**Kick-off: six-axis collaborative robot arm, 5 kg**

Our customers are machine shops that load lathes and presses by hand. They want an arm that works beside their people without a fence. They will run and repair it themselves, so a stopped arm is their loss.

What it has to do:
- Carry 5 kg, with the load's centre up to 50 mm beyond the tool face, at a working radius of 886.5 mm.
- Turn every joint at least 155° each way. Base, shoulder and elbow reach at least 130°/s, the wrist joints at least 160°/s.
- Weigh no more than 27 kg, so that two people can move it between machines.
- Hold its position when it is stopped or loses power. A trapped person must be freed by hand without power.
- Notice contact with a person and stop, to ISO 10218-1.
- Keep out dust and splashes to IP54, with no cable outside the arm to snag.

What it fits:
- Existing stands: four M8 bolts and two 6 mm dowels on a 146 mm circle. The foot stays within a 190 mm circle.
- Existing grippers: ISO 9409-1-50-4-M6, and beside it an eight-pole M8 socket with 24 V and at least 0.7 A.
- The existing cabinet: 48 V DC on three rails, two of which its stop button cuts, and a CAN bus, all through one socket in the foot. Mean draw is 200 W.

Repair: a shop fitter must be able to exchange any failed joint on site with hand tools in two hours. Customers will stock spares, so the fewer different ones, the better.

We plan 600 arms a year. Production cost should stay under €7,000 for the arm without its cabinet. Processes and suppliers are open.

## Design

**What each joint has to hold**

The shoulder decides the size of the arm. I split the 886.5 mm into 408 mm of upper arm, 376 mm of forearm and 102.5 mm of wrist. The tool face lies 94 mm from the second wrist axis, so a load 50 mm beyond it sits up to √(102.5² + 144²) = 177 mm from the first wrist axis. Stretched out level, 5 kg then pulls at 961 mm: 5 × 9.81 × 0.961 = 47 N·m. I estimate the arm's own weight at a further 67 N·m or so, about 115 N·m in all. The elbow sees about 50 N·m, of which the load makes 5 × 9.81 × 0.553 = 27. The first wrist joint sees 8.7 N·m from the load and about 2 from the wrist.

One joint size throughout would suit the spares shelf best. But a large reducer, motor and brake weigh 1.8 kg more than a small set, so three more in the wrist add 5.5 kg before any housing grows. That makes 29.5 kg, over the limit. A size of its own for the elbow would save weight there, but costs another set of patterns, boards and spares. So I use two sizes: large for base, shoulder and elbow, rated 130 N·m and 200 at peak; small for the wrist, rated 13.5 and 34. A small one in the elbow couldn't even hold the load's 27 N·m for long.

**A joint with a hole through it**

The cable has to stay inside, so the drive of each joint is coaxial and hollow. A planetary gearbox would need a sun gear wide enough for the cable to pass, which leaves little ratio per stage in this diameter. A strain wave reducer of the hat type leaves the middle free, and brings its crossed roller bearing with it. I take sizes 25 and 14. Their limits are 140 and 14 N·m for the mean load, and 217 and 36 at starts and stops.

With the flexspline held and the circular spline as output, the ratios are 121 and 101. At 150°/s the large motor turns at 25 × 121 = 3,025 rpm, and its back-EMF is 0.13 × 317 = 41 V of the 48. Its 1.5 N·m gives 181 N·m before losses, so 130 needs an efficiency of 72 %. The small one's 0.25 N·m gives 25, and 13.5 needs 53 %. Current limits of 18 and 6.5 A set the peaks.

A spring-applied brake sits on each motor shaft. The large one holds 1.8 × 121 = 218 N·m at the joint, the small one 0.32 × 101 = 32. A lever under the cap releases it by hand, and is reached through a plugged hole in the cap.

From the cap inward come the drive board, output encoder, motor encoder, brake, motor, reducer and output flange. A thin tube turns with the output and carries its angle back to the encoder plate; the cable runs inside it. Reducer, motor and brake form a cartridge that is built on the bench, dropped in from the cap side and screwed from the output side.

The motor's carrier is turned from 6061 and pilots in the reducer. Its pilot and front bearing seat are turned in one chucking, because they centre the wave generator. The motor shaft is 42CrMo4, with ground bearing seats.

**Housings and arms**

Each housing is a T: a barrel for the drive, and a port at right angles for the neighbouring link. The port's room is 108 mm wide behind an 88 mm mouth. No steel core could be drawn from that, so pressure die casting is out, and milling it from solid would turn most of the block into chips. At 1,800 of each size a year I choose A356, sand cast with a core, then bored and milled. The elbow adapter is cast the same way, and the base is sand cast too.

The upper arm is a 6061 tube, Ø86 over a 76.2 bore. Where it is turned down to Ø81.8, the shoulder's peak gives 200,000 / 13,270 = 15 MPa. The edges of the pin holes see about 50, against some 95 for 6061-T6 in fatigue, so strength isn't the issue. It is bonded and pinned into two turned collars. The forearm is Ø74 tube, bonded to the elbow adapter over 36 mm. It runs 121.5 mm beside the upper arm, so the two tubes pass with 121.5 − 43 − 37 = 41.5 mm of air.

The caps are moulded in PC-ABS, since 1,800 of each a year will carry a mould. Their release holes are drilled and spot-faced afterwards, which spares the mould a slide. The large output flange is C45 and gives its seal a steel track; the small one is aluminium, to keep the wrist light, and is hard-anodised under its seal.

**Joints that come apart at the customer's bench**

Links meet on a short spigot inside a sleeve, closed by radial screws under a rubber band. Between two housings, a ring of axial bolts would need a flange wider than both. Sixteen M4 at 3 kN hold 16 × 3,000 × 0.1 × 0.052 = 250 N·m by friction, less a little for closing the 0.01 mm of play, against a peak of 200. Eight M3 at 1.8 kN hold 46 against 34. Only where the slimmer upper arm tube leaves room for a key are the links bolted axially, through scallops in the collars.

The wiring is chained from board to board, with plugs on every board. To exchange a joint, the fitter opens its cap, cuts two ties, unplugs both trunks, rolls the bands away and takes out the screws. One long harness would have fewer plugs, but would have to be drawn out of the whole arm.

A tie on the board and a grommet at the output flange (in the last joint, a tie on the tool board) leave about 130 mm of trunk to twist in a large joint and 85 in a small one. There, at 175°, a solid 4.5 mm cable would shear by 2.25 × 3.05 / 85 = 8 %, so the fine-strand cores lie loose in a braided sleeve.

The 48 V come in as separate rails for motors, brakes and control. The stop cuts the first two on separate poles, so a motor that runs on can't hold a brake open.

Assembly runs from the foot outward: module onto spigot, radial screws, next link. The tool head is built aside and fitted last. Then the trunks are plugged and tied from above, and gaskets, plugged caps and bands close the arm.

**Against the brief**

- Load and radius: met for holding. 408 + 376 + 102.5 = 886.5 mm, and about 115 N·m stands against 130 at the shoulder, 50 against 130 at the elbow, 11 against 13.5 at the wrist. The own-weight share is an estimate, to be tested. Lifting isn't shown: 115 N·m needs an efficiency of 63 % at the motor's rated torque, and acceleration comes on top. Both have to be worked out for a hard cycle.
- Travel and speed: met by the joints themselves, with ±175° at 150 and 180°/s against 155° at 130 and 160. What stands around them allows less. On a column 190 mm wide the shoulder gets to about 158° before the elbow meets the column, and on a bench top much less far. Past about 160° a folded elbow would bring the wrist against the base joint. There are no hard stops; software has to limit the travel. It can't while a brake is released by hand, and the trunk could tear, so a stop between housing and output flange has to be added.
- Mass: met, 24 kg against 27.
- Holding without power: met by the brakes, with 218 N·m against about 115, and 32 against 11. To unscrew a cap before a joint can be freed would cost time in an emergency. So each cap has a 10 mm hole beside the brake's lever, closed by a red rubber plug. With the plug prised out, a 4 mm pin pushes the lever aside; a chance knock can't. In a large joint the pin can push it by 5.3 mm, and the lever's end swings 4.7 at most. The pin is to come with the arm and hang at its stand, but isn't in the parts list yet. Freeing a trapped person is to be tested before any arm ships, and the test must also show that helpers can hold the arm up while shoulder or elbow is released.
- Contact: to be tested. I sense it from motor current. Torque sensors would feel a lighter touch, but cost more in six joints. ISO 10218-1 also asks that no single fault disables this stop; a second channel for it has still to be designed.
- IP54: to be tested. The foot's cover has no gasket, so that the arm can breathe, and relies on the stand beneath it. No cable runs outside. The release plugs are made for a 2 mm wall, and the spot-faced caps leave them about 1.4 to 1.8, so they would sit loose. They need a shorter neck, or the caps a thicker wall there; then the test must show that they keep splashes out.
- Stand and tool face: met. The bolt and dowel holes lie on the 146 mm circle, and the foot is about 171 mm across of 190, socket included. The tool face has four M6 on 50 mm, and the tool socket gives 24 V at 0.8 A.
- 48 V and CAN through one socket: met. Mean draw of 200 W: met by a limit in the controller. At a mean of 4 A the motors would take 4 × 48 = 192 W, held brakes 13.5 W and the control rail 0.8 × 48 = 38 W, about 244 W. So the controller holds the motor rail to a mean of 2.5 A. That gives 120 + 13.5 + 38 = 172 W, and costs cycle time in heavy work. At full current, boards and tool socket take 6 × 4.1 + 19.2 = 44 W before converter losses; there is room for 66.
- Exchange in two hours: to be tested. The collar screws need an angle driver, and a damaged arm tube is replaced together with what it is bonded to.
- Cost: not costed. Two joint sizes, cast housings and current sensing serve it. Quotes for drive parts and castings have to be set against the €7,000 before release.

Other weak spots remain. The small housing has only 1.7 mm of wall round its output seal, and an off-centre casting has less, so its outside there has to be machined true to the bore. The motor rail gives 24 A for two seconds, 1,152 W, while three large joints at peak torque and full speed would deliver 3 × 200 × 2.62 = 1,570 W; the controller has to plan moves within that. The collars' eight screws carry 200 N·m of twist only with a friction of 0.15 at 3.4 kN each, where I counted on 0.1 at the sleeves. At 0.1 they slip at 132, so they need 5.2 kN each, if the cast threads bear it, or a grit-coated shim. That and the twisting trunk's life are also to be tested.

design.py (build123d, millimetres) builds the pieces and their assembly, and ends with product, the parts list, where each made piece names the folder of its shop programs. Part 1 of 3:

FILE: design.py
"""Six-axis collaborative robot arm, 5 kg payload, 886.5 mm working radius: three large and three small joint modules."""

import functools
import math

from build123d import *


# ---------------------------------------------------------------- axes
SHOULDER_HEIGHT = 122
UPPER_ARM_LENGTH = 408
FOREARM_LENGTH = 376
UPPER_ARM_OFFSET = 140.5  # from the base axis, sideways
ELBOW_OFFSET = 121.5  # the forearm steps back by this
WRIST_OFFSET = 102.5  # from each wrist axis to the next
TOOL_OFFSET = 94
TRAVEL = 175  # of every joint, each way from the upright pose
POSE = {"base": 0, "shoulder": -45, "elbow": 98, "wrist 1": 37, "wrist 2": 51, "wrist 3": 0}
PAYLOAD = 5

# ---------------------------------------------------------------- fits and fasteners
PITCH = {2: 0.4, 2.5: 0.45, 3: 0.5, 4: 0.7, 6: 1, 8: 1.25}
CLEARANCE = {2: 2.4, 3: 3.4, 4: 4.5, 8: 9}
CAP_HEAD = {2: (3.8, 2, 1.5), 2.5: (4.5, 2.5, 2), 3: (5.5, 3, 2.5), 4: (7, 4, 3)}  # ISO 4762: across, high, key
BUTTON_HEAD = {3: (5.7, 1.65, 2), 4: (7.6, 2.2, 2.5)}  # ISO 7380
COUNTERSUNK_HEAD = {3: (6, 1.7, 2), 4: (8, 2.3, 2.5)}  # DIN 7991
COUNTERSINK = {3: 6.4, 4: 8.6}
STANDOFF_HEX = {3: 5.5, 4: 7}
SLIP = 0.04  # comes off a turned seat
PILOT_PLAY = 0.01  # of an end plate in its carrier
PILOT_GRIP = 0.01  # a carrier's pilot is this much larger than the bore of the flexspline's brim
PIN_PLAY = 0.02  # of the dowels and pegs that hold an output encoder's zero
SPIGOT_PLAY = 0.01  # so little that the radial screws close it with a small part of their preload
SOCKET_PLAY = 0.05  # a collar is drawn down by axial screws, so its socket only guides
GLUE_GAP, EPOXY_GAP = 0.06, 0.2  # on the diameter: for retaining compound, and for the upper arm's bond
TUBE_GLUE_GAP = 0.02  # of a cable tube in its bearing
PRESS = 0.05
BEARING_GRIP = 0.01  # a seat is this much larger than its inner ring
OUTER_RING_GRIP = 0.02  # a seat is this much smaller than the outer ring pressed into it
END_PLAY = 0.1  # of the bearing that locates a motor shaft
DOWEL_PLAY = 0.1
DOWEL_GRIP = 0.02  # a seat is this much smaller than a dowel that nothing else keeps in
CLOCK_PLAY = 0.2  # of a cartridge's dowel, which only clocks what the pilots centre
EDGE = 0.5  # lead-in chamfer
SEAM = 0.2  # between a sleeve and the shoulder that it covers
SEAM_CORD, GLAND, GLAND_CENTRE = 1.5, 2.05, 0.6  # the O-ring at a spigot's root, the chamfer that squeezes it by 20 %, and its place above the shoulder
DRILL_POINT = 118
RIM_SLANT = 14  # of every cap, rising toward the port
BOARD_THICKNESS = 1.6
PLATE_THICKNESS = 4.76
GASKET_THICKNESS, GASKET_FITTED = 3, 2
BAND_STRETCH = 0.01  # a band's bore is moulded this share smaller than its seat
BAND_GROOVE_WIDTH, BAND_GROOVE_DEPTH = 0.8, 0.25  # two run round each band
MARK_SCREW, MARK_SCREW_LENGTH, MARK_SPOT_D, MARK_SPOT_DEPTH = 2.5, 4, 5.5, 1.2  # zero mark on each port and on the elbow adapter
ENCODER_SCREW, ENCODER_SCREW_LENGTH, ENCODER_EAR = 2, 6, 2
ENCODER_HEAD, ENCODER_GAP, ENCODER_HUB = 2.6, 0.4, 5.2  # the head's height, the gap on each side of the scale, the top of the scale's hub
HUB_SCREW_LENGTH, HUB_SCREW_Z = 2.5, 3.7  # the set screw of a scale, as long as the hub is thick
HUB_FOOT = 1.2  # the wall of the foot that a scale's hub stands on
ENCODER_PEG, ENCODER_PEG_LENGTH = 2, 2
DIAPHRAGM, DIAPHRAGM_ROOM = 0.4, 0.9  # of a flexspline, and the gap in which it flexes
WASHER_WAVES, HUB_TEETH = 4, 12

# Where each lead plugs into a drive board, in degrees from the port. Those under it lie where the rim is low, so that a finger reaches them
MOTOR_LEAD, MOTOR_ENCODER_LEAD, OUTPUT_ENCODER_LEAD = 115, 205, 265
BOARD_TURN = MOTOR_LEAD - 90  # a board's own y points at the motor's lead
SIGNAL_LEAD_D, THERMISTOR_LEAD_D, TOOL_LEAD_THICKNESS = 1.6, 1, 1
# Mated plugs: wide, thick, long
MOTOR_PLUG = (11.9, 5.2, 16)  # Amass MR30
MOTOR_PIN_HOLE, MOTOR_PIN_PITCH = 1.9, 3.5
TRUNK_PEG_HOLE, TRUNK_PEG_BACK = 3, 11.74  # of a lying trunk socket, from the end of its plug
TOOL_TRUNK_PLUG, TOOL_TRUNK_D = (10.5, 5.85, 9.5), 3  # JST ZE, 4 poles
TIE_WIDTH, TIE_THICKNESS, TIE_HOLE, TIE_SPAN = 2.5, 1, 3, 7.8  # holds a trunk's boot to the board, well away from the plug
GROMMET_STEM, GROMMET_RIM, GROMMET_GRIP = 7, 1.5, 0.2  # clamps a trunk in the mouth of a cable tube
BEND_RATIO = 3.1  # of a cable's bend radius to its diameter
PAIR_PLUG = (5.75, 4.25, 7.3)  # JST GH, 2 poles
ENCODER_PLUG = (10.75, 4.25, 7.3)  # JST GH, 6 poles
TOOL_PLUG = (13.25, 4.25, 7.3)  # JST GH, 8 poles


def around(count, start=0):
    return [start + 360 * k / count for k in range(count)]


def tan(degrees):
    return math.tan(math.radians(degrees))


class Joint:
    """The sizes of a joint module, large then small. Its z runs along the axis toward the cap, from the axis of the port, which points along x."""

    def __init__(self, name):
        def pick(large, small):
            return large if name == "Large" else small

        self.name = name
        self.ratio, self.rated, self.peak, self.speed = pick((121, 130, 200, 150), (101, 13.5, 34, 180))
        self.screw = pick(4, 3)  # carries the joint's load
        self.light_screw = pick(3, 2)  # holds the motor and brake together
        self.dowel = pick(4, 3)

        # Housing
        self.barrel_d = pick(117, 75.6)
        self.waist_d = pick(119, 74.4)  # a bead on the large one, a step down on the small one
        self.port_d = pick(116, 74)
        self.housing_end = pick(-60, -43)
        self.rim = pick(47.5, 29.6)  # where the slanted rim crosses the axis
        self.shoulder = pick(70.3, 49.8)
        self.mark_x = pick(66, 46)
        self.port_wall = pick(4, 3.2)
        self.port_ring = pick(62.5, 42)  # inner face of the port's end ring
        self.port_bore_end = pick(61.5, 39)
        self.port_floor = pick(-36, -25)
        self.bore_d = pick(110.4, 70.4)
        self.lip_d = pick(93, 56)
        self.lip = pick(-47, -33)  # the face that the reducer screws bear on

        # Spigot of every port, and the output flange that fits over it
        self.spigot_d, self.spigot_bore = pick((104, 88), (64, 51))
        self.spigot_end = pick(81.5, 60.5)
        self.spigot_length = self.spigot_end - self.shoulder
        self.seam_ring_d = self.spigot_d - 0.5
        self.spigot_dowel_r, self.spigot_dowel_angle = pick((48, 33.75), (29, 22.5))
        self.spigot_dowel_length, self.spigot_dowel_depth = pick((10, 6), (8, 5))
        self.flange_face = self.spigot_end - pick(UPPER_ARM_OFFSET, WRIST_OFFSET)
        self.sleeve_d = pick(114.4, 71.6)
        self.sleeve_end = self.flange_face - self.spigot_length + SEAM
        self.sleeve_top = self.housing_end - 0.5
        self.output_seal = pick((106, 112, 4), (66, 71, 3))  # sits in the housing, and its lip runs on the flange: bore, outside, width
        self.flange_d = self.output_seal[1] - 0.8
        self.flange_rim = pick(-52, -37)
        self.flange_step = self.flange_rim - self.output_seal[2] - 0.4
        self.flange_dowel_depth = self.spigot_dowel_length - self.spigot_dowel_depth + 0.5
        self.hub_d, self.hub_top = pick((91, -49.5), (53.5, -34))
        self.radial_angles = pick(around(16), [a + 6 * (a == 180) for a in around(8)])  # one is offset, so that the forearm tube fits one way only
        self.radial_from_shoulder = pick(5.4, 4.7)
        self.radial_z = self.sleeve_end - SEAM + self.radial_from_shoulder
        self.radial_length = pick(12, 10)  # tightened to 3 or 1.8 kN, they clamp sleeve to spigot, and friction carries the peak torque
        self.band_d, self.band_width = pick((118, 9.6), (74.6, 9.1))

        # Strain wave reducer of the hat type with its crossed roller bearing, size 25 or 14
        self.reducer_d, self.race_d, self.spline_d = pick((110, 89, 85), (70, 54, 50))
        self.flex_bore, self.flex_d = pick((61.3, 62.3), (35.4, 36.1))
        self.spline_face, self.spline_back = pick((-52, -42), (-36, -30))
        self.ring_face, self.ring_back, self.brim_back = pick((-41, -19.5, -16.5), (-29, -15.5, -13))
        self.brim_bore = pick(90, 56)
        self.pilot_face = self.ring_back + DIAPHRAGM + DIAPHRAGM_ROOM
        self.spline_ring_d, self.brim_ring_d, self.face_cord = pick((66, 92, 1.5), (37.5, 57.5, 0.8))  # O-rings in the reducer's two faces
        self.fixing_circle, self.fixing_angles, self.fixing_length = pick((102, around(12, 15), 40), (64, around(8, 22.5), 25))
        self.output_circle, self.output_angles, self.output_length = pick((77, around(16), 25), (44, around(8), 16))
        self.clock_angle, self.clock_length = 180, pick(40, 24)  # one dowel through carrier, reducer and housing
        self.cam_circle, self.cam_angles, self.cam_length, self.cam_web = pick((29.5, around(4, 45), 10, 4), (21.5, around(4, 45), 10, 5))
        self.cam_hub_d, self.cam_hub = pick(40, 28), 3
        self.well_d, self.well_floor = 26.5, self.spline_face - pick(0, 1.5)  # the small cam is too slim to be counterbored, so its screw heads run in a well in the flange

        # Frameless motor, its carrier and its shaft
        self.stator_d, self.stator_bore, self.rotor_d, self.rotor_bore = pick((80, 50, 49, 37), (50, 33, 32.3, 26.5))
        self.stack_start, self.stack_end, self.winding = pick((-5, 15, 4.5), (-4, 6, 4))
        self.slots, self.poles = pick((18, 16), (12, 10))
        self.key_angle, self.key_depth, self.key_length = 180, pick(1, 0.8), pick(6, 4)  # a set screw keys the stator, and backs up its bond
        self.key_z = (self.stack_start + self.stack_end) / 2
        self.winding_d = pick(76, 47.6)
        self.carrier_d, self.carrier_flange, self.carrier_floor, self.carrier_end = pick((92, -7, -11, 23), (58, -7.5, -9, 13))
        self.bearing = pick((35, 47, 7), (25, 32, 4))  # 6807, 6705: bore, outside, width
        self.bearing_lip_d = pick(43.5, 30)
        self.seal = pick((40, 50, 5), (28, 35, 4))  # behind the front bearing, on the shaft's collar
        self.seal_z = self.carrier_floor - self.seal[2]
        self.bearing_seat_d = self.bearing[0] + BEARING_GRIP  # the bearings have C3 clearance, for this fit and the warm shaft
        self.front_bearing = self.spline_back + self.cam_hub  # next to the cam, which it centres; it floats under the wave washer
        self.front_shoulder = self.front_bearing + self.bearing[2]
        self.snout_d, self.snout_end = pick(54, 34.4), self.front_bearing - 0.5
        self.washer_strip, self.washer_free, self.washer_room = pick(((2.5, 0.5), 3.1, 1.8), ((1.5, 0.35), 2.3, 1.5))  # presses with 115 or 46 N
        self.shaft_bore, self.shoulder_d = pick((22, 38), (16, 27))
        self.collar_start = self.front_shoulder + 2
        self.tube_seal = pick((20, 24, 3), (15, 18, 2.4))  # lies in the shaft's nose behind the cam, and its lip runs on the cable tube
        self.brake_seat_d, self.brake_flat, self.encoder_seat_d = pick((30, 1, 28), (22, 0.7, 20))
        self.clip_root_d, self.clip_groove, self.clip_d = pick((28.6, 1.3, 33.4), (21, 0.9, 24.6))  # retains the brake's hub and the rear bearing

        # End plate, brake, encoders and board, one above the other
        self.plate_d, self.plate_top = pick((106, 28), (67, 17))
        self.brake_hub = self.plate_top - END_PLAY
        self.rear_bearing = self.brake_hub - self.bearing[2]  # takes the wave generator's thrust both ways, between the plate's lip and the brake
        self.seat_end = self.brake_hub - 0.2
        self.plate_flat = self.carrier_d / 2 - 1  # lets the trunk cable pass
        self.plate_circle, self.plate_angles, self.plate_screw_length = pick((86, around(6, 30), 10), (54, around(6, 30), 8))
        self.plate_dowel_angle, self.plate_dowel_length = 240, pick(10, 8)
        self.plate_dowel_room = pick(4, 3)  # a blind hole in the end plate, which shuts the dowel in
        self.motor_lead_r, self.motor_lead_d, self.lead_slot = pick((35.8, 4.5, 7), (23.2, 2.8, 5))
        self.brake_d, self.brake_top, self.brake_disc_d = pick((66, 44, 52), (43, 28, 33))
        self.brake_circle, self.brake_angles, self.brake_screw_length = pick((58, around(3), 20), (38, around(3), 12))
        self.brake_hub_d, self.brake_hub_top = pick((38, 35), (28, 23))
        self.brake_lead, self.lever_angle, self.lever_width = pick((160, 180, 6), (235, 150, 4))
        self.shaft_end = self.brake_top + ENCODER_HUB
        self.encoder_d = pick(50, 33)
        self.pillar_r, self.pillar_angles = pick((48, around(4, 45)), (30.5, around(3, 60)))
        self.ear_angles = self.pillar_angles[:: pick(2, 1)]
        self.pillar, self.spacer, self.post = pick(((25, 5, 8), (8, 10, 6), (14, 6, 10)), ((17, 4, 8), (7, 10, 5), (8, 5, 7)))  # body, stud, tapped depth
        self.arm_width = pick(10, 8)
        self.pin_length, pin_turn = pick((35, 11), (26, 14))  # two dowels set the encoder plate to the end plate
        self.pin_angles = [self.pillar_angles[0] + pin_turn, self.pillar_angles[-1] - pin_turn]
        self.peg_circle, self.peg_angles = self.encoder_d - 6, around(2, 90)
        self.spider = self.plate_top + self.pillar[0]
        self.spider_top = self.spider + PLATE_THICKNESS
        self.board = self.spider_top + self.spacer[0]
        self.board_top = self.board + BOARD_THICKNESS
        self.post_top = self.board_top + self.post[0]
        self.board_d, self.board_bore = pick((106, 26), (69, 18))
        self.tube_bore, self.tube_foot_d, self.tube_collar_d = pick((18, 21, 22.225), (13, 15, 15.875))  # the trunk cable's plug passes through
        self.tube_bearing = pick((20, 27, 4), (15, 21, 4))  # 6704, 6702: pressed into the encoder plate, and bonded on the tube
        self.tube_d, self.tube_bearing_seat_d = self.tube_bearing[0] - TUBE_GLUE_GAP, self.tube_bearing[1] - OUTER_RING_GRIP
        self.tube_bearing_z = self.spider_top - self.tube_bearing[2]
        self.tube_end = self.spider_top + ENCODER_HUB
        self.trunk_plug = pick((15.65, 7.4, 17), (12.65, 7.4, 17))  # Molex Micro-Fit+, 8 or 6 poles
        self.trunk_pegs, self.trunk_peg_pitch = pick((2, 4.7), (1, 0))
        self.trunk_d = pick(6, 4.5)
        self.trunk_bend = BEND_RATIO * self.trunk_d
        self.bend_depth = self.trunk_bend - self.trunk_plug[1] / 2  # of the bend's centre, under the board's top
        self.trunk_run, self.tie_tilt = pick((10, 0), (3, 26))  # straight from the bend to the plug; the small tie sits so far round the bend
        self.tie_x = self.trunk_bend - self.bend_depth * tan(self.tie_tilt)
        self.plug_x = self.trunk_bend + self.trunk_run
        self.tube_offset, self.tube_lead = pick((0, 294), (3.25, 320.5))  # how far the tube's trunk rises behind the axis, and its heading on the board
        self.riser_r, self.riser_angle, self.port_lead = pick((50.5, -13, 137), (32.2, -17, 132))  # where the port's trunk rises, and its heading
        self.notch_width, self.notch_end = pick((8, 14.2), (5.5, 8.5))
        self.edge_plug_r, self.thermistor_plug_r = pick((45, 49), (27.5, 29.8))
        self.encoder_lead_turn = pick(0, -19)  # the output encoder's lead leaves so far beside its socket, to have room for its loop

        # Cap
        self.cap_top = pick(86, 61)
        self.cap_d, self.cap_lip_d = pick((116, 121.4), (75.2, 80.8))  # below the top edge, and at the lip
        self.cap_edge = pick(7, 4)
        self.cap_wall = pick(2.7, 2.1)
        self.button_length = pick(10, 8)
        self.cap_lip_height, self.cap_overlap = pick((6.5, 3), (6, 3))
        self.recess_d, self.recess_depth = pick((11, 2.2), (7.5, 3.5))
        self.release_angle, self.release_r, self.release_z = pick((183, 57.5, 45), (154, 37.4, 32.5))  # seat of the release plug, a little to one side of the brake's lever, so that a pin gets in beside it


LARGE, SMALL = Joint("Large"), Joint("Small")
PORT_BLEND = 3  # where a port runs into its barrel
BEAD_WIDTH = 4.5  # at the output end of a large housing
ARCH_RADIUS, ARCH_TOP = 45, -22  # the line along which a small housing steps down
GROOVE_PITCH, GROOVE_WIDTH, GROOVE_DEPTH, GROOVE_FIELD_R, GROOVE_ROWS = 6, 3, 1, 52, 8  # face of a large cap
GROOVE_FLANK = 40
PLAIN_FIELD = {-2: 21, -1: 31, 0: 38, 1: 43, 2: 46}  # the middle rows stop so far from the centre line
FACET_R, FACET_SLOPE, FACET_ANGLES = 28, 30, around(3)  # the flats on the edge of a small cap, between its screws
DRAFT, CAST_FILLET = 1, 2.5
RELEASE_HOLE, RELEASE_SEAT_D = 10, 12.4  # in every cap: a 4 mm pin goes in and pushes the brake's lever aside
RELEASE_HEAD, RELEASE_NECK, RELEASE_LIP = (12, 2.5), 2, (11, 0.6)  # of the plug that closes it

# ---------------------------------------------------------------- base
FOOT_D, FOOT_HEIGHT, NECK_D = 170, 23, 120
NECK_TOP = SHOULDER_HEIGHT + LARGE.sleeve_end - SEAM
ANCHOR_CIRCLE, ANCHOR, ANCHOR_ANGLES, ANCHOR_SPOT_D, ANCHOR_SPOT_DEPTH = 146, 8, around(4, 45), 18, 1  # the spot face takes an ISO 7089 washer
ANCHOR_DOWEL, ANCHOR_DOWEL_ANGLES = 6, around(2, 90)
BLOCK_WIDTH, BLOCK_TOP = 42, 44
BASE_ROOM_D, BASE_ROOM_TOP = 108, 40
COVER_D, COVER_THICKNESS, COVER_RECESS, COVER_CIRCLE, COVER_ANGLES = 130, 1.52, 4, 120, around(4, 22.5)
INLET_Z, INLET_SEAT, INLET_HOLE = 24, 76, 21  # the socket lies sunk in the block
INLET_FLANGE, INLET_HOOD, INLET_SCREWS = (34, 30, 2.5), (18, 22, 9), (26, 22)
INLET_DEPTH, INLET_CORNER = 20, 4
INLET_POCKET = (INLET_FLANGE[0] + 1, INLET_FLANGE[1] + 1)
COVER_THREAD_DEPTH = 8

# ---------------------------------------------------------------- arms
COLLAR_END = 100 - LARGE.spigot_end  # z of a collar runs from the spigot's end face
COLLAR_NECK_D, COLLAR_FLARE_START, COLLAR_ROUND = 88.5, -9.5, 23
COLLAR_CIRCLE, SCALLOP_D = 97, 8
COLLAR_ANGLES = [a + side * 13 for a in around(4) for side in (-1, 1)]
COLLAR_FLOOR, COLLAR_SCREW_LENGTH = 3.5, 12
COLLAR_START = SEAM - LARGE.spigot_length
COLLAR_SOCKET_D = LARGE.spigot_d + SOCKET_PLAY
COLLAR_THREAD_DEPTH = COLLAR_SCREW_LENGTH - COLLAR_FLOOR + 1.5
COLLAR_SLEEVE_D, COLLAR_SLEEVE = 87, 19  # reaches into the port, and doubles the length of the tube's seat
ARM_PIN, ARM_PIN_LENGTH, ARM_PIN_ANGLES, ARM_PIN_FROM_END = 4, 8, around(6), 4.5  # through sleeve and tube
ARM_TUBE_D = 86
ARM_TUBE_BORE, ARM_TUBE_SEAT_D, ARM_TUBE_SEAT = 76.2, 82, COLLAR_END + COLLAR_SLEEVE
ARM_TUBE_LENGTH = UPPER_ARM_LENGTH - 2 * (LARGE.spigot_end + COLLAR_END - ARM_TUBE_SEAT)
FOREARM_D = SMALL.port_d
FOREARM_BORE = 63.5
FOREARM_START = 66.2
FOREARM_SPIGOT = 36  # long enough to carry the elbow's moment by itself
FOREARM_TUBE_LENGTH = FOREARM_LENGTH - FOREARM_START - SMALL.shoulder
RING_WIDTH = 7.2  # of the groove, wide enough for the countersink to enter
RING_SEAT_D = 73
RING_PLACES = (SMALL.radial_from_shoulder, FOREARM_TUBE_LENGTH - SMALL.radial_from_shoulder)
RING_ANGLES = (SMALL.radial_angles, [180 - a for a in SMALL.radial_angles])  # the wrist's port faces the other way
ELBOW_FACE = ELBOW_OFFSET + LARGE.sleeve_end - SEAM
ELBOW_WALL, ELBOW_RING = 4.5, 6
ELBOW_MARK_Z = 47.5
# Round sections of the elbow adapter: x and z of the inner side of the bend, and of its outer side
ELBOW_ROWS = [(58, 48, -58, 48), (58, 45, -55, 24), (58.5, 42.5, -42, 1), (59.5, 40, -21, -18), (61, 38.5, 7, -31), (63, 37.5, 36, -36.5), (65, 37, 65, -37)]

# ---------------------------------------------------------------- tool flange, ISO 9409-1-50-4-M6
TOOL_D, TOOL_SEAM, TOOL_STEP = 74, -62, -87
TOOL_PILOT_D, TOOL_RECESS_D, TOOL_RECESS_DEPTH = 63, 31.5, 12
TOOL_CIRCLE, TOOL_THREAD, TOOL_THREAD_DEPTH, TOOL_ANGLES, TOOL_DOWEL, TOOL_DOWEL_DEPTH = 50, 6, 9, around(4, 45), 6, 7
TOOL_SOCKET_Z, TOOL_SOCKET_THREAD, TOOL_SOCKET_HOLE = -72, 8, 8.2  # M8 x 1 panel socket, IEC 61076-2-104, put in from behind
TOOL_SOCKET_SPOT_D, TOOL_SOCKET_SEAT, TOOL_SOCKET_NUT = 11, 34.5, (10, 2.5)
TOOL_SOCKET_NECK_D, TOOL_SOCKET_CAP_D, TOOL_SOCKET_CAP, TOOL_SOCKET_OUT = 6.5, 9.5, 40.5, 51
TOOL_SOCKET_HEX, TOOL_SOCKET_BACK, TOOL_SOCKET_NOSE = 11, 6, 46
NICHE_FLOOR, NICHE_WIDTH, NICHE_CORNER = 30, 15, 2.5  # takes the socket's body, beside the board
TOOL_ROOM_D, TOOL_ROOM_FLOOR, TOOL_PILOT_LENGTH = 48, -78, 3
SLEEVE_BORE, SLEEVE_FLOOR, SLEEVE_POCKET_D, SLEEVE_SCREW_LENGTH = 44, -57, 6, 10
SLEEVE_CIRCLE, SLEEVE_DOWEL_ANGLE = 55, SMALL.spigot_dowel_angle + 180
SLEEVE_ANGLES = [a for a in around(8, SMALL.spigot_dowel_angle) if a % 180 != SMALL.spigot_dowel_angle]
SLEEVE_THREAD_DEPTH = SLEEVE_SCREW_LENGTH - (SLEEVE_FLOOR - TOOL_SEAM) + 1.5
TOOL_BOARD_D, TOOL_BOARD_CIRCLE, TOOL_BOARD_ANGLES, TOOL_STANDOFF = 46, 37, around(3), (10, 4, 8)
TOOL_BOARD = TOOL_ROOM_FLOOR + TOOL_STANDOFF[0]
TOOL_BOARD_TOP = TOOL_BOARD + BOARD_THICKNESS
TOOL_PLUG_R, TOOL_NOTCH_R, TOOL_NOTCH_WIDTH = 9, 17, 11  # the socket's lead comes up through a notch, and is plugged from above
TOOL_TRUNK_HEADING, TOOL_TRUNK_PLUG_R, TOOL_TIE_R = 60, 8.5, 0.5
TOOL_GROOVE_D, TOOL_GROOVE_WIDTH, TOOL_GROOVE_DEPTH = SMALL.seam_ring_d + SEAM_CORD, 2.38, 1.15  # for the O-ring under the sleeve


# ---------------------------------------------------------------- drawing aids
def polar(r, angle, z=0):
    return Vector(r * math.cos(math.radians(angle)), r * math.sin(math.radians(angle)), z)


def circle_of(d, angles, z, down=False):
    """Places on a pitch circle; their z points up, or down."""
    return [Rot(0, 0, a) * Pos(d / 2, 0, z) * Rot(180 * down, 0, 0) for a in angles]


def radially(r, angles, z):
    """Places on a cylinder; their z points outward."""
    return [Rot(0, 0, a) * Pos(r, 0, z) * Rot(0, 90, 0) for a in angles]


def stepped(start, *steps, bore=False, edge=EDGE):
    """The (r, z) outline of a stepped shaft or bore; each step is (diameter, z at which it ends). Outer corners are chamfered."""
    out, points = -1 if bore else 1, []
    for k, (d, end) in enumerate(steps):
        r, ends = d / 2, []
        for other in (k - 1, k + 1):
            rise = out * (d - steps[other][0]) / 2 if 0 <= other < len(steps) else math.inf
            ends.append(max(0, min(edge, rise if rise < 0.35 else round(rise / 3, 1))))
        points += [(r - out * ends[0], start), (r, start + ends[0]), (r, end - ends[1]), (r - out * ends[1], end)]
        start = end
    return list(dict.fromkeys((round(r, 4), round(z, 4)) for r, z in points))


def with_gland(bore, size, far_end=False):
    """A bore whose mouth has the chamfer for a spigot's O-ring."""
    r, start, end = bore[1][0], bore[0][1], bore[-1][1]
    return [*bore[:-2], (r, end - size), (r + size, end)] if far_end else [(r + size, start), (r, start + size), *bore[2:]]


def half_section(outside, inside=()):
    """The sketch that is revolved about z; without an inside it reaches the axis."""
    inside = list(inside) or [(0, outside[0][1]), (0, outside[-1][1])]
    with BuildSketch(Plane.XZ) as section:
        with BuildLine():
            Polyline(*dict.fromkeys([*outside, *inside[::-1]]), close=True)
        make_face()
    return section.sketch


def annulus(bore, d, start, end):
    return half_section([(d / 2, start), (d / 2, end)], [(bore / 2, start), (bore / 2, end)])


def drill_depth(thread, depth):
    return depth + 3 * PITCH[thread]


@functools.cache
def blind_hole(d, depth, pilot_d=None, pilot_depth=None):
    """A hole from z = 0 down, with its pilot hole and the drill's point."""
    pilot_d, pilot_depth = pilot_d or d, pilot_depth or depth
    tip = pilot_depth + pilot_d / 2 / tan(DRILL_POINT / 2)
    with BuildPart() as hole:
        revolve(half_section([(0, -tip), (pilot_d / 2, -pilot_depth), (pilot_d / 2, -depth), (d / 2, -depth), (d / 2, 1)]), Axis.Z)
    return hole.part


def tapped_hole(thread, depth):
    return blind_hole(thread, depth, thread - PITCH[thread], drill_depth(thread, depth))


def reamed_hole(d, depth):
    return blind_hole(d, depth, d - 0.2, depth + 1)


def slanted(j, above=0):
    """The plane of a housing's rim, or one above it."""
    return Plane((0, 0, j.rim + above), x_dir=(1, 0, tan(RIM_SLANT)), z_dir=(-tan(RIM_SLANT), 0, 1))


def slanted_circle(j, d, above):
    """Where a cylinder about the joint's axis meets a slanted plane."""
    with BuildSketch(slanted(j, above)) as outline:
        Ellipse(d / 2 * math.hypot(1, tan(RIM_SLANT)), d / 2)
    return outline.sketch


ON_TOP = (Align.CENTER, Align.CENTER, Align.MIN)
BELOW = (Align.CENTER, Align.CENTER, Align.MAX)


# ---------------------------------------------------------------- the spigot that every link ends in
def spigot_radial_z(j, length=None):
    return j.radial_from_shoulder - (length or j.spigot_length)


def spigot_outline(j, length=None):
    r = (j.spigot_d - (GLUE_GAP if length else SPIGOT_PLAY)) / 2
    return [(r, -(length or j.spigot_length)), (r, -EDGE), (r - EDGE, 0)]


@functools.cache
def spigot(j, length=None):
    """From the shoulder to the end face at z = 0. The one that is bonded into the forearm has a length of its own, and no dowel."""
    outside = spigot_outline(j, length)
    with BuildPart() as ring:
        revolve(half_section(outside, [(j.spigot_bore / 2, outside[0][1]), (j.spigot_bore / 2, 0)]), Axis.Z)
        with Locations(*radially(j.spigot_d / 2, j.radial_angles, spigot_radial_z(j, length))):
            Hole(j.screw / 2, (j.spigot_d - j.spigot_bore) / 2 + 1)
        if not length:
            with Locations(*circle_of(2 * j.spigot_dowel_r, [j.spigot_dowel_angle], 0)):
                add(reamed_hole(j.dowel, j.spigot_dowel_depth), mode=Mode.SUBTRACT)
    return ring.part


def port_face(j):
    """The end face of a housing's spigot; its x points toward the cap."""
    return Plane((j.spigot_end, 0, 0), x_dir=(0, 0, 1), z_dir=(1, 0, 0))


BASE_FACE = Plane.XY.offset(NECK_TOP + LARGE.spigot_length)
ELBOW_JOINT_FACE = Plane.XY.offset(ELBOW_FACE + LARGE.spigot_length)
ELBOW_TUBE_FACE = Plane((FOREARM_START + FOREARM_SPIGOT, 0, 0), x_dir=(0, 0, 1), z_dir=(1, 0, 0))
ELBOW_ENDS = ((LARGE, ELBOW_JOINT_FACE, None), (SMALL, ELBOW_TUBE_FACE, FOREARM_SPIGOT))
ELBOW_MARK = radially(LARGE.port_d / 2 - MARK_SPOT_DEPTH, [0], ELBOW_MARK_Z)[0]


# ---------------------------------------------------------------- castings
def housing_skin(j, start, top, shoulder):
    """The outside of a T housing: the barrel from start to top, and the port out to its shoulder."""
    r, waist = j.barrel_d / 2, j.waist_d / 2
    with BuildPart() as skin:
        Cylinder(r, 2 * top, rotation=(0, 0, 180))
        with BuildSketch(Plane.YZ):
            Circle(j.port_d / 2)
        extrude(amount=shoulder)
        fillet(skin.edges().filter_by(GeomType.BSPLINE), PORT_BLEND)
        split(bisect_by=Plane.XY.offset(start))
        if j is LARGE:
            bead = j.housing_end + BEAD_WIDTH
            revolve(half_section([(waist, start), (waist, bead - 1.5), (r - 1, bead + 1.5)]), Axis.Z)
        else:
            with BuildPart(mode=Mode.SUBTRACT):
                with Locations((0, 0, ARCH_TOP - ARCH_RADIUS)):
                    Cylinder(ARCH_RADIUS, 2 * j.barrel_d, rotation=(90, 0, 0))
                Cylinder(waist, 2 * top + 2 * ARCH_RADIUS, rotation=(0, 0, 180), mode=Mode.SUBTRACT)
    return skin.part


def port_room(j):
    """The cored room behind a port's end ring"""
    with BuildPart() as room:
        with BuildSketch(Plane.YZ.offset(j.port_wall * 2)):
            Circle(j.port_d / 2 - j.port_wall)
        extrude(amount=j.port_ring - j.port_wall * 2)
        split(bisect_by=Plane.XY.offset(j.port_floor))
        fillet([e for e in room.edges() if e.center().X > j.port_wall * 3], CAST_FILLET)
    return room.part


def housing_bore(j):
    """Seal seat, room for the screw heads, lip, reducer seat and the clear bore above it"""
    return stepped(j.housing_end, (j.output_seal[1], j.flange_rim), (j.reducer_d, j.lip), (j.lip_d, j.ring_face), (j.reducer_d, j.port_floor - 0.5), (j.bore_d, j.cap_top), bore=True)


def housing(j):
    with BuildPart() as part:
        add(housing_skin(j, j.housing_end, j.cap_top, j.shoulder))
        split(bisect_by=slanted(j), keep=Keep.BOTTOM)
        add(port_room(j), mode=Mode.SUBTRACT)
        revolve(half_section(housing_bore(j)), Axis.Z, mode=Mode.SUBTRACT)
        with BuildSketch(Plane.YZ.offset(j.port_bore_end)):
            Circle(j.spigot_bore / 2)
        extrude(amount=j.shoulder - j.port_bore_end, mode=Mode.SUBTRACT)
        with Locations(port_face(j).location):
            add(spigot(j))
        with Locations(*circle_of(j.fixing_circle, j.fixing_angles, j.ring_face)):
            Cylinder(CLEARANCE[j.screw] / 2, j.ring_face - j.lip, align=BELOW, mode=Mode.SUBTRACT)
        with Locations(*circle_of(j.fixing_circle, [j.clock_angle], j.ring_face)):
            Cylinder((j.dowel + CLOCK_PLAY) / 2, j.ring_face - j.lip, align=BELOW, mode=Mode.SUBTRACT)
        if j is LARGE:  # for a collar
            with Locations(*[port_face(j).location * at for at in circle_of(COLLAR_CIRCLE, COLLAR_ANGLES, 0)]):
                add(tapped_hole(j.screw, COLLAR_THREAD_DEPTH), mode=Mode.SUBTRACT)
        with Locations(mark_seat(j)):
            add(mark_hole(), mode=Mode.SUBTRACT)
    return part.part


def mark_hole():
    """Spot face and thread of a zero mark."""
    with BuildPart() as hole:
        Cylinder(MARK_SPOT_D / 2, MARK_SPOT_DEPTH + 1, align=ON_TOP)
        add(tapped_hole(MARK_SCREW, MARK_SCREW_LENGTH + 1))
    return hole.part


def mark_seat(j):
    return Pos(j.mark_x, 0, j.port_d / 2 - MARK_SPOT_DEPTH)


def make_large_housing():
    return housing(LARGE)


def make_small_housing():
    return housing(SMALL)


def base_skin(bottom, top):
    """Foot, neck and connector block, with their draft."""
    foot, neck = FOOT_D / 2, NECK_D / 2
    with BuildPart() as skin:
        with BuildSketch(Plane.XY.offset(bottom)):
            with Locations((FOOT_D / 2, 0)):
                Rectangle(FOOT_D / 2, BLOCK_WIDTH + 2 * (BLOCK_TOP - bottom) * tan(DRAFT))
        extrude(amount=BLOCK_TOP - bottom, taper=DRAFT)
        revolve(half_section([(FOOT_D, bottom), (FOOT_D, FOOT_HEIGHT), (neck + 1.2, FOOT_HEIGHT), (neck + 0.2, FOOT_HEIGHT + 1), (neck + 0.2 - (top - FOOT_HEIGHT - 1) * tan(DRAFT), top)]), Axis.Z)
        revolve(half_section([(foot + (FOOT_HEIGHT / 2 - z) * tan(DRAFT), z) for z in (bottom, top)]), Axis.Z, mode=Mode.INTERSECT)
    return skin.part


def base_room(bottom, top):
    """The cast hollow, which narrows under the spigot"""
    r, narrow = BASE_ROOM_D / 2, LARGE.spigot_bore / 2 - 1.5
    knee = r - BASE_ROOM_TOP * tan(2 * DRAFT)
    throat = BASE_ROOM_TOP + (knee - narrow) * tan(35)
    with BuildSketch(Plane.XZ) as room:
        with BuildLine():
            Polyline((0, bottom), (r - bottom * tan(2 * DRAFT), bottom), (knee, BASE_ROOM_TOP), (narrow, throat), (narrow - (top - throat) * tan(2 * DRAFT), top), (0, top), close=True)
        make_face()
        fillet(room.vertices().group_by(Axis.Y)[1], 2 * CAST_FILLET)
    return room.sketch


INLET_FACE = Plane((INLET_SEAT, 0, INLET_Z), x_dir=(0, 1, 0), z_dir=(1, 0, 0))


def make_base():
    with BuildPart() as base:
        add(base_skin(0, NECK_TOP))
        revolve(base_room(0, NECK_TOP), Axis.Z, mode=Mode.SUBTRACT)
        Cylinder(LARGE.spigot_bore / 2, NECK_TOP, align=ON_TOP, mode=Mode.SUBTRACT)
        with Locations(BASE_FACE.location):
            add(spigot(LARGE))
        Cylinder(COVER_D / 2 + 0.5, COVER_RECESS, align=ON_TOP, mode=Mode.SUBTRACT)
        with Locations(*circle_of(COVER_CIRCLE, COVER_ANGLES, COVER_RECESS, down=True)):
            add(tapped_hole(3, COVER_THREAD_DEPTH), mode=Mode.SUBTRACT)
        with Locations(*circle_of(ANCHOR_CIRCLE, ANCHOR_ANGLES, FOOT_HEIGHT)):
            Hole(CLEARANCE[ANCHOR] / 2, FOOT_HEIGHT)
            Hole(ANCHOR_SPOT_D / 2, ANCHOR_SPOT_DEPTH)
        with Locations(*circle_of(ANCHOR_CIRCLE, ANCHOR_DOWEL_ANGLES, FOOT_HEIGHT)):
            Hole(ANCHOR_DOWEL / 2, FOOT_HEIGHT)
        with BuildSketch(INLET_FACE):
            RectangleRounded(*INLET_POCKET, INLET_CORNER)
        extrude(amount=FOOT_D / 2, mode=Mode.SUBTRACT)
        with Locations(INLET_FACE.location):
            Hole(INLET_HOLE / 2, INLET_SEAT - LARGE.spigot_bore / 2)
            with GridLocations(*INLET_SCREWS, 2, 2):
                add(tapped_hole(3, COVER_THREAD_DEPTH), mode=Mode.SUBTRACT)
    return base.part


def elbow_bend(wall=0):
    """The bend of the elbow adapter, or with a wall the room in it."""
    sections = []
    for xi, zi, xo, zo in ELBOW_ROWS:
        inner, outer = Vector(xi, 0, zi), Vector(xo, 0, zo)
        across = (inner - outer).normalized()
        with BuildSketch(Plane((inner + outer) / 2, x_dir=across, z_dir=Vector(0, 1, 0).cross(across))) as section:
            Circle((inner - outer).length / 2 - wall)
        sections.append(section.sketch)
    with BuildPart() as bend:
        loft(sections)
    return bend.part


def elbow_skin(stock=0):
    with BuildPart() as skin:
        add(elbow_bend())
        with BuildSketch(Plane.XY.offset(ELBOW_ROWS[0][1])):
            Circle(LARGE.port_d / 2)
        extrude(amount=ELBOW_FACE + stock - ELBOW_ROWS[0][1])
        with BuildSketch(Plane.YZ.offset(ELBOW_ROWS[-1][0])):
            Circle(FOREARM_D / 2)
        extrude(amount=FOREARM_START + stock - ELBOW_ROWS[-1][0])
    return skin.part


def elbow_room():
    """The cored room, which narrows to the bore of the spigot at each end"""
    with BuildPart() as room:
        add(elbow_bend(ELBOW_WALL))
        split(bisect_by=Plane.XY.offset(ELBOW_FACE - ELBOW_RING - 1), keep=Keep.BOTTOM)
        split(bisect_by=Plane.YZ.offset(FOREARM_START - ELBOW_RING), keep=Keep.BOTTOM)
        fillet(room.faces().filter_by(GeomType.PLANE).edges(), CAST_FILLET)
    return room.part


def make_elbow_adapter():
    with BuildPart() as elbow:
        add(elbow_skin())
        add(elbow_room(), mode=Mode.SUBTRACT)
        for j, face, length in ELBOW_ENDS:
            with Locations(face.location):
                Cylinder(j.spigot_bore / 2, (length or j.spigot_length) + ELBOW_RING + 2, align=BELOW, mode=Mode.SUBTRACT)
                add(spigot(j, length))
        with Locations(ELBOW_MARK):
            add(mark_hole(), mode=Mode.SUBTRACT)
    return elbow.part


# ---------------------------------------------------------------- arm tubes
def collar_flare():
    """Two tangent arcs from the collar's rim to its neck: start, meeting point and end as (r, z), and the radius of the second."""
    drop, run = (LARGE.port_d - COLLAR_NECK_D) / 2, COLLAR_END - COLLAR_FLARE_START
    turn = 2 * math.atan2(drop, run)
    middle = (LARGE.port_d / 2 - COLLAR_ROUND * (1 - math.cos(turn)), COLLAR_FLARE_START + COLLAR_ROUND * math.sin(turn))
    return (LARGE.port_d / 2, COLLAR_FLARE_START), middle, (COLLAR_NECK_D / 2, COLLAR_END), run / math.sin(turn) - COLLAR_ROUND


COLLAR_BORE = stepped(-COLLAR_SLEEVE, (ARM_TUBE_SEAT_D, COLLAR_END), bore=True)
COLLAR_SOCKET = with_gland(stepped(COLLAR_START, (COLLAR_SOCKET_D, 0), bore=True), GLAND - SEAM)[:2] + [(COLLAR_SOCKET_D / 2, 0)]
COLLAR_SLEEVE_OUTLINE = stepped(-COLLAR_SLEEVE, (COLLAR_SLEEVE_D, 0))[:2] + [(COLLAR_SLEEVE_D / 2, 0)]
COLLAR_PINS = radially(COLLAR_SLEEVE_D / 2, ARM_PIN_ANGLES, ARM_PIN_FROM_END - COLLAR_SLEEVE)
ARM_TUBE_PINS = [at for z in (ARM_PIN_FROM_END, ARM_TUBE_LENGTH - ARM_PIN_FROM_END) for at in radially(ARM_TUBE_SEAT_D / 2, ARM_PIN_ANGLES, z)]


def make_collar():
    rim, middle, neck, _ = collar_flare()
    with BuildPart() as collar:
        with BuildSketch(Plane.XZ):
            with BuildLine():
                Polyline(neck, *COLLAR_BORE[::-1], *COLLAR_SLEEVE_OUTLINE, *COLLAR_SOCKET[::-1], (rim[0] - 0.3, COLLAR_START), (rim[0], COLLAR_START + 0.3), rim)
                TangentArc(rim, middle, tangent=(0, 1))
                TangentArc(neck, middle, tangent=(0, -1))
            make_face()
        revolve(axis=Axis.Z)
        with Locations(*circle_of(COLLAR_CIRCLE, COLLAR_ANGLES, COLLAR_FLOOR)):
            Cylinder(SCALLOP_D / 2, COLLAR_END, align=ON_TOP, mode=Mode.SUBTRACT)
            Hole(CLEARANCE[LARGE.screw] / 2, COLLAR_FLOOR)
        with Locations(*circle_of(2 * LARGE.spigot_dowel_r, [LARGE.spigot_dowel_angle], 0, down=True)):
            add(blind_hole(LARGE.dowel + DOWEL_PLAY, LARGE.flange_dowel_depth), mode=Mode.SUBTRACT)
        with Locations(*COLLAR_PINS):
            Hole((ARM_PIN - DOWEL_GRIP) / 2, (COLLAR_SLEEVE_D - ARM_TUBE_SEAT_D) / 2 + 1)
    return collar.part


def arm_tube_outlines():
    seat = ARM_TUBE_SEAT_D - EPOXY_GAP
    return (stepped(0, (seat, ARM_TUBE_SEAT), (ARM_TUBE_D, ARM_TUBE_LENGTH - ARM_TUBE_SEAT), (seat, ARM_TUBE_LENGTH)),
            stepped(0, (ARM_TUBE_BORE, ARM_TUBE_LENGTH), bore=True))


def make_upper_arm_tube():
    with BuildPart() as tube:
        revolve(half_section(*arm_tube_outlines()), Axis.Z)
        with Locations(*ARM_TUBE_PINS):
            Hole(ARM_PIN / 2, (ARM_TUBE_SEAT_D - ARM_TUBE_BORE) / 2 + 1)
    return tube.part


def forearm_outlines():
    bore = stepped(0, (SMALL.spigot_d, FOREARM_SPIGOT + 1), (FOREARM_BORE, FOREARM_TUBE_LENGTH - SMALL.spigot_length - 1), (SMALL.spigot_d, FOREARM_TUBE_LENGTH), bore=True)
    return stepped(0, (FOREARM_D, FOREARM_TUBE_LENGTH), edge=0.3), with_gland(bore, GLAND, far_end=True)


def make_forearm_tube():
    with BuildPart() as tube:
        revolve(half_section(*forearm_outlines()), Axis.Z)
        for z, angles in zip(RING_PLACES, RING_ANGLES):
            revolve(annulus(RING_SEAT_D, FOREARM_D + 1, z - RING_WIDTH / 2, z + RING_WIDTH / 2), Axis.Z, mode=Mode.SUBTRACT)
            with Locations(*radially(RING_SEAT_D / 2, angles, z)):
                CounterSinkHole(CLEARANCE[SMALL.screw] / 2, COUNTERSINK[SMALL.screw] / 2, (RING_SEAT_D - SMALL.spigot_d) / 2 + 1, 90)
    return tube.part


# ---------------------------------------------------------------- turned pieces of a joint
def output_flange_outlines(j):
    well = [(j.well_d, j.spline_face)] * (j.well_floor < j.spline_face)
    return (stepped(j.sleeve_end, (j.sleeve_d, j.sleeve_top), (j.flange_d, j.flange_step), (j.output_seal[0], j.flange_rim), (j.hub_d, j.hub_top)),
            with_gland(stepped(j.sleeve_end, (j.spigot_d, j.flange_face), (j.tube_foot_d, j.well_floor), *well, (j.spline_d, j.hub_top), bore=True), GLAND - SEAM))


def output_flange(j):
    with BuildPart() as flange:
        revolve(half_section(*output_flange_outlines(j)), Axis.Z)
        with Locations(*circle_of(j.output_circle, j.output_angles, j.spline_face)):
            Hole(CLEARANCE[j.screw] / 2, j.spline_face - j.flange_face)
        with Locations(*circle_of(2 * j.spigot_dowel_r, [j.spigot_dowel_angle], j.flange_face)):
            Cylinder((j.dowel + DOWEL_PLAY) / 2, j.flange_dowel_depth, align=ON_TOP, mode=Mode.SUBTRACT)
        with Locations(*radially(j.sleeve_d / 2, j.radial_angles, j.radial_z)):
            CounterSinkHole(CLEARANCE[j.screw] / 2, COUNTERSINK[j.screw] / 2, (j.sleeve_d - j.spigot_d) / 2 + 1, 90)
    return flange.part


def make_large_output_flange():
    return output_flange(LARGE)


def make_small_output_flange():
    return output_flange(SMALL)


def carrier_outlines(j):
    return (stepped(j.snout_end, (j.snout_d, j.pilot_face), (j.brim_bore + PILOT_GRIP, j.brim_back), (j.reducer_d - 0.6, j.carrier_flange), (j.carrier_d, j.carrier_end), edge=0.3),
            stepped(j.snout_end, (j.bearing[1], j.front_shoulder + j.washer_room), (j.bearing_lip_d, j.seal_z), (j.seal[1], j.carrier_floor),
                    (j.winding_d + 0.8, j.stack_start), (j.stator_d, j.carrier_end), bore=True, edge=0.3))


def plate_thread_depth(j):
    return j.plate_screw_length - (j.plate_top - j.carrier_end) + 1


def plate_dowel_depth(j):
    return j.plate_dowel_length - j.plate_dowel_room + 0.5


def motor_carrier(j):
    with BuildPart() as carrier:
        revolve(half_section(*carrier_outlines(j)), Axis.Z)
        with Locations(*circle_of(j.fixing_circle, j.fixing_angles, j.carrier_flange)):
            Hole(j.screw / 2, j.carrier_flange - j.brim_back)
        with Locations(*circle_of(j.fixing_circle, [j.clock_angle], j.carrier_flange)):
            Hole((j.dowel - DOWEL_GRIP) / 2, j.carrier_flange - j.brim_back)
        with Locations(*circle_of(j.plate_circle, j.plate_angles, j.carrier_end)):
            add(tapped_hole(j.light_screw, plate_thread_depth(j)), mode=Mode.SUBTRACT)
        with Locations(*circle_of(j.plate_circle, [j.plate_dowel_angle], j.carrier_end)):
            add(reamed_hole(j.light_screw, plate_dowel_depth(j)), mode=Mode.SUBTRACT)
        with Locations(*radially(j.carrier_d / 2, [j.key_angle], j.key_z)):
            Hole(j.screw / 2, (j.carrier_d - j.stator_d) / 2 + 1)
    return carrier.part


def make_large_motor_carrier():
    return motor_carrier(LARGE)


def make_small_motor_carrier():
    return motor_carrier(SMALL)


def end_plate_outlines(j):
    start = j.stack_end + j.winding + 0.5
    return (stepped(start, (j.stator_d - PILOT_PLAY, j.carrier_end), (j.plate_d, j.plate_top), edge=0.3),
            stepped(start, (j.bearing_lip_d, j.rear_bearing), (j.bearing[1], j.plate_top), bore=True, edge=0.3))


def end_plate(j):
    outside, inside = end_plate_outlines(j)
    through = j.plate_top - outside[0][1]
    with BuildPart() as plate:
        revolve(half_section(outside, inside), Axis.Z)
        with BuildSketch(Plane.XY.offset(j.plate_top)):  # a flat for the trunk cable, a slot for the motor's lead
            with Locations((j.plate_flat, 0)):
                Rectangle(j.plate_d, j.plate_d, align=(Align.MIN, Align.CENTER))
            SlotCenterPoint(polar(j.motor_lead_r + j.plate_d / 4, MOTOR_LEAD), polar(j.motor_lead_r, MOTOR_LEAD), j.lead_slot)
        extrude(amount=-through, mode=Mode.SUBTRACT)
        for d, angles, hole in ((j.plate_circle, j.plate_angles, CLEARANCE[j.light_screw]), (j.brake_circle, j.brake_angles, j.light_screw),
                                (2 * j.pillar_r, j.pillar_angles, j.screw), (2 * j.pillar_r, j.pin_angles, j.dowel - DOWEL_GRIP)):
            with Locations(*circle_of(d, angles, j.plate_top)):
                Hole(hole / 2, through)
        with Locations(*circle_of(j.plate_circle, [j.plate_dowel_angle], j.carrier_end)):
            Cylinder((j.light_screw + DOWEL_PLAY) / 2, j.plate_dowel_room, align=ON_TOP, mode=Mode.SUBTRACT)
    return plate.part


def make_large_end_plate():
    return end_plate(LARGE)


def make_small_end_plate():
    return end_plate(SMALL)


def shaft_outlines(j):
    seat = j.bearing_seat_d
    return (stepped(j.spline_back, (seat, j.front_shoulder), (j.shoulder_d, j.collar_start), (j.seal[0], j.stack_start), (j.rotor_bore - GLUE_GAP, j.rear_bearing), (seat, j.seat_end),
                    (j.brake_seat_d - SLIP, j.brake_top), (j.encoder_seat_d - SLIP, j.shaft_end), edge=0.3),
            stepped(j.spline_back, (j.tube_seal[1], j.spline_back + j.tube_seal[2]), (j.shaft_bore, j.shaft_end), bore=True, edge=0.2))


def cam_thread_depth(j):
    return j.cam_length - j.cam_web + 1

def motor_shaft(j):
    with BuildPart() as shaft:
        revolve(half_section(*shaft_outlines(j)), Axis.Z)
        revolve(annulus(j.clip_root_d, j.brake_seat_d, j.brake_hub_top, j.brake_hub_top + j.clip_groove), Axis.Z, mode=Mode.SUBTRACT)
        with Locations((j.brake_seat_d / 2 - j.brake_flat, 0, j.seat_end)):  # drives the brake's hub
            Box(j.brake_seat_d, j.brake_seat_d, j.brake_top - j.seat_end, align=(Align.MIN, Align.CENTER, Align.MIN), mode=Mode.SUBTRACT)
        with Locations(*circle_of(j.cam_circle, j.cam_angles, j.spline_back, down=True)):
            add(tapped_hole(j.light_screw, cam_thread_depth(j)), mode=Mode.SUBTRACT)
    return shaft.part


def make_large_motor_shaft():
    return motor_shaft(LARGE)


def make_small_motor_shaft():
    return motor_shaft(SMALL)


def cable_tube_outlines(j):
    return (stepped(j.flange_face, (j.tube_foot_d + PRESS, j.well_floor), (j.tube_collar_d, j.well_floor + 1), (j.tube_d, j.tube_end), edge=0.3),
            stepped(j.flange_face, (j.tube_bore, j.tube_end), bore=True, edge=0.3))


def cable_tube(j):
    with BuildPart() as tube:
        revolve(half_section(*cable_tube_outlines(j)), Axis.Z)
    return tube.part


def make_large_cable_tube():
    return cable_tube(LARGE)


def make_small_cable_tube():
    return cable_tube(SMALL)


def spider_outline(j):
    with BuildSketch() as outline:
        Circle(j.encoder_d / 2)
        for angle in j.pillar_angles:
            SlotCenterPoint(polar(j.pillar_r / 2, angle), polar(j.pillar_r, angle), j.arm_width)
        for pillar, pin in zip((j.pillar_angles[0], j.pillar_angles[-1]), j.pin_angles):  # a lug for each dowel
            start, end = polar(j.pillar_r, pillar), polar(j.pillar_r, pin)
            SlotCenterPoint((start + end) / 2, end, j.arm_width)
        inner_corners = [v for v in outline.vertices() if abs(Vector(v).length - j.encoder_d / 2) < 0.01 and abs(v.Y) > 0.01]
        inner_corners += [v for v in outline.vertices() if j.encoder_d / 2 + 1 < Vector(v).length < j.pillar_r - 1 and
                          all(e.geom_type == GeomType.LINE for e in outline.edges() if e.distance_to(v) < 0.01)]
        fillet(inner_corners, 2)
    return outline.sketch


def encoder_plate(j):
    """Carries the cable tube's bearing and the output encoder."""
    with BuildPart() as plate:
        extrude(spider_outline(j), PLATE_THICKNESS)
        with Locations((0, 0, PLATE_THICKNESS)):
            CounterBoreHole(j.tube_bearing[1] / 2 - 1, j.tube_bearing_seat_d / 2, j.tube_bearing[2])
        with Locations(*circle_of(2 * j.pillar_r, j.pin_angles, PLATE_THICKNESS)):
            Hole((j.dowel + PIN_PLAY) / 2)
        with Locations(*circle_of(j.peg_circle, j.peg_angles, PLATE_THICKNESS)):
            Hole(ENCODER_PEG / 2)
        with Locations(*circle_of(2 * j.pillar_r, j.pillar_angles, PLATE_THICKNESS)):
            Hole(CLEARANCE[j.screw] / 2)
        with Locations(*circle_of(j.brake_circle, j.ear_angles, PLATE_THICKNESS)):
            Hole(ENCODER_SCREW / 2)
    return plate.part


def make_large_encoder_plate():
    return encoder_plate(LARGE)


def make_small_encoder_plate():
    return encoder_plate(SMALL)


def board_hole(thread):
    return {3: 3.2, 4: 4.3}[thread]


def board_holes(j):
    return circle_of(2 * j.pillar_r, [a - BOARD_TURN for a in j.pillar_angles], 0)


def trunk_risers(j):
    """Where the port's and the tube's trunk rise, in the board's coordinates; x runs along each, through its tie and into its plug."""
    riser = Pos(polar(j.riser_r, j.riser_angle - BOARD_TURN))
    return riser * Rot(0, 0, j.port_lead - BOARD_TURN), Rot(0, 0, j.tube_lead - BOARD_TURN) * Pos(-j.tube_offset, 0)


def board_outline(j):
    """With a notch in which each trunk comes up, and two holes for its tie. The small board's bore has a flat that leaves room for these."""
    port, tube = trunk_risers(j)
    with BuildSketch() as outline:
        Circle(j.board_d / 2)
        with BuildSketch(mode=Mode.SUBTRACT) as bore:
            Circle(j.board_bore / 2)
            if j is SMALL:
                with Locations(tube * Pos(j.tie_x - TIE_HOLE / 2 - 1, 0)):
                    Rectangle(j.board_bore, j.board_bore, align=(Align.MIN, Align.CENTER), mode=Mode.SUBTRACT)
                fillet([v for v in bore.vertices() if abs(v.Y) > 0.01], 1)
        for riser, length in ((port, j.board_d), (tube, j.board_bore / 2)):
            with Locations(riser * Pos(j.notch_end - length / 2, 0)):
                SlotOverall(length, j.notch_width, mode=Mode.SUBTRACT)
        fillet([v for v in outline.vertices() if abs(Vector(v).length - j.board_d / 2) < 0.01 and abs(v.Y) > 0.01], 1)
        with Locations(*[at * Pos(j.tie_x, 0) for at in (port, tube)]), GridLocations(0, TIE_SPAN, 1, 2):
            Circle(TIE_HOLE / 2, mode=Mode.SUBTRACT)
    return outline.sketch


def drive_board(j):
    with BuildPart() as board:
        with BuildSketch():
            add(board_outline(j))
            with Locations(*board_holes(j)):
                Circle(board_hole(j.screw) / 2, mode=Mode.SUBTRACT)
            with Locations(*circle_of(2 * j.motor_lead_r, [MOTOR_LEAD - BOARD_TURN], 0)), GridLocations(0, MOTOR_PIN_PITCH, 1, 3):
                Circle(MOTOR_PIN_HOLE / 2, mode=Mode.SUBTRACT)
            with Locations(*[at * Pos(j.plug_x + TRUNK_PEG_BACK, 0) for at in trunk_risers(j)]), GridLocations(0, j.trunk_peg_pitch, 1, j.trunk_pegs):
                Circle(TRUNK_PEG_HOLE / 2, mode=Mode.SUBTRACT)
        extrude(amount=BOARD_THICKNESS)
    return board.part


def make_large_drive_board():
    return drive_board(LARGE)


def make_small_drive_board():
    return drive_board(SMALL)


# ---------------------------------------------------------------- caps, gaskets and bands
def cap_lip(j):
    """How far the cap's lower edge lies above the housing's rim (below it, so negative)."""
    return GASKET_FITTED - j.cap_overlap


def cap_dome(j, wall=0):
    """The half section of the cap's skirt and top, or with a wall that of the room in it."""
    r, top = j.cap_d / 2 - wall, j.cap_top - wall
    with BuildSketch(Plane.XZ) as dome:
        with BuildLine():
            Polyline((0, 0), (r + top * tan(DRAFT), 0), (r, top), (0, top), close=True)
        make_face()
        fillet(dome.vertices().group_by(Axis.Y)[-1].sort_by(Axis.X)[-1], j.cap_edge - wall)
    return dome.sketch


def release_seat(j):
    """Where the release plug sits in a cap; its z points outward."""
    return radially(j.release_r, [j.release_angle], j.release_z)[0]


def cap_facets(j, wall=0):
    """The planes of the flats on a cap's edge, or with a wall those inside it."""
    return [Plane(Rot(0, 0, angle) * Pos(FACET_R, 0, j.cap_top) * Rot(0, FACET_SLOPE, 0)).offset(-wall) for angle in FACET_ANGLES if j is SMALL]


def cap_grooves():
    """Rows of grooves across a large cap, which stop short of the screws and leave a plain field in the middle."""
    screws = [polar(LARGE.pillar_r, a) for a in LARGE.pillar_angles]
    keep_off = LARGE.recess_d / 2 + GROOVE_WIDTH
    with BuildSketch(Plane.XY.offset(LARGE.cap_top)) as grooves:
        for row in range(-GROOVE_ROWS, GROOVE_ROWS + 1):
            x = row * GROOVE_PITCH
            half = math.sqrt((GROOVE_FIELD_R - GROOVE_WIDTH / 2) ** 2 - x * x)
            gaps = [(s.Y - (w := math.sqrt(keep_off**2 - (x - s.X) ** 2)), s.Y + w) for s in screws if abs(x - s.X) < keep_off]
            gaps += [(-PLAIN_FIELD[row] - GROOVE_WIDTH / 2, PLAIN_FIELD[row] + GROOVE_WIDTH / 2)] if row in PLAIN_FIELD else []
            ends = [-half, *(y for gap in sorted(gaps) for y in gap), half]
            for a, b in zip(ends[::2], ends[1::2]):
                a, b = max(a, -half), min(b, half)
                if b - a > 1:
                    SlotCenterPoint((x, (a + b) / 2), (x, b), GROOVE_WIDTH)
    return grooves.sketch


@functools.cache
def cap_skin(j):
    lip, seat = cap_lip(j), j.cap_top - j.recess_depth
    with BuildPart() as skin:
        revolve(cap_dome(j), Axis.Z)
        for facet in cap_facets(j):
            split(bisect_by=facet, keep=Keep.BOTTOM)
        split(bisect_by=slanted(j, lip + 1))
        loft([slanted_circle(j, j.cap_lip_d, lip), slanted_circle(j, j.cap_lip_d - 0.16, lip + j.cap_lip_height - 2.2),
              slanted_circle(j, j.cap_d - 1, lip + j.cap_lip_height + 0.5)], ruled=True)
        with BuildSketch(Plane.XY.offset(seat)):
            for angle in j.pillar_angles:
                if j is LARGE:
                    with Locations(polar(j.pillar_r, angle)):
                        Circle(j.recess_d / 2)
                else:  # a notch that runs out through the edge
                    SlotCenterPoint(polar(j.pillar_r + j.recess_d, angle), polar(j.pillar_r, angle), j.recess_d)
        extrude(amount=j.recess_depth + 1, taper=-3 * DRAFT, mode=Mode.SUBTRACT)
        if j is LARGE:
            extrude(cap_grooves(), -GROOVE_DEPTH, taper=GROOVE_FLANK, mode=Mode.SUBTRACT)
    return skin.part
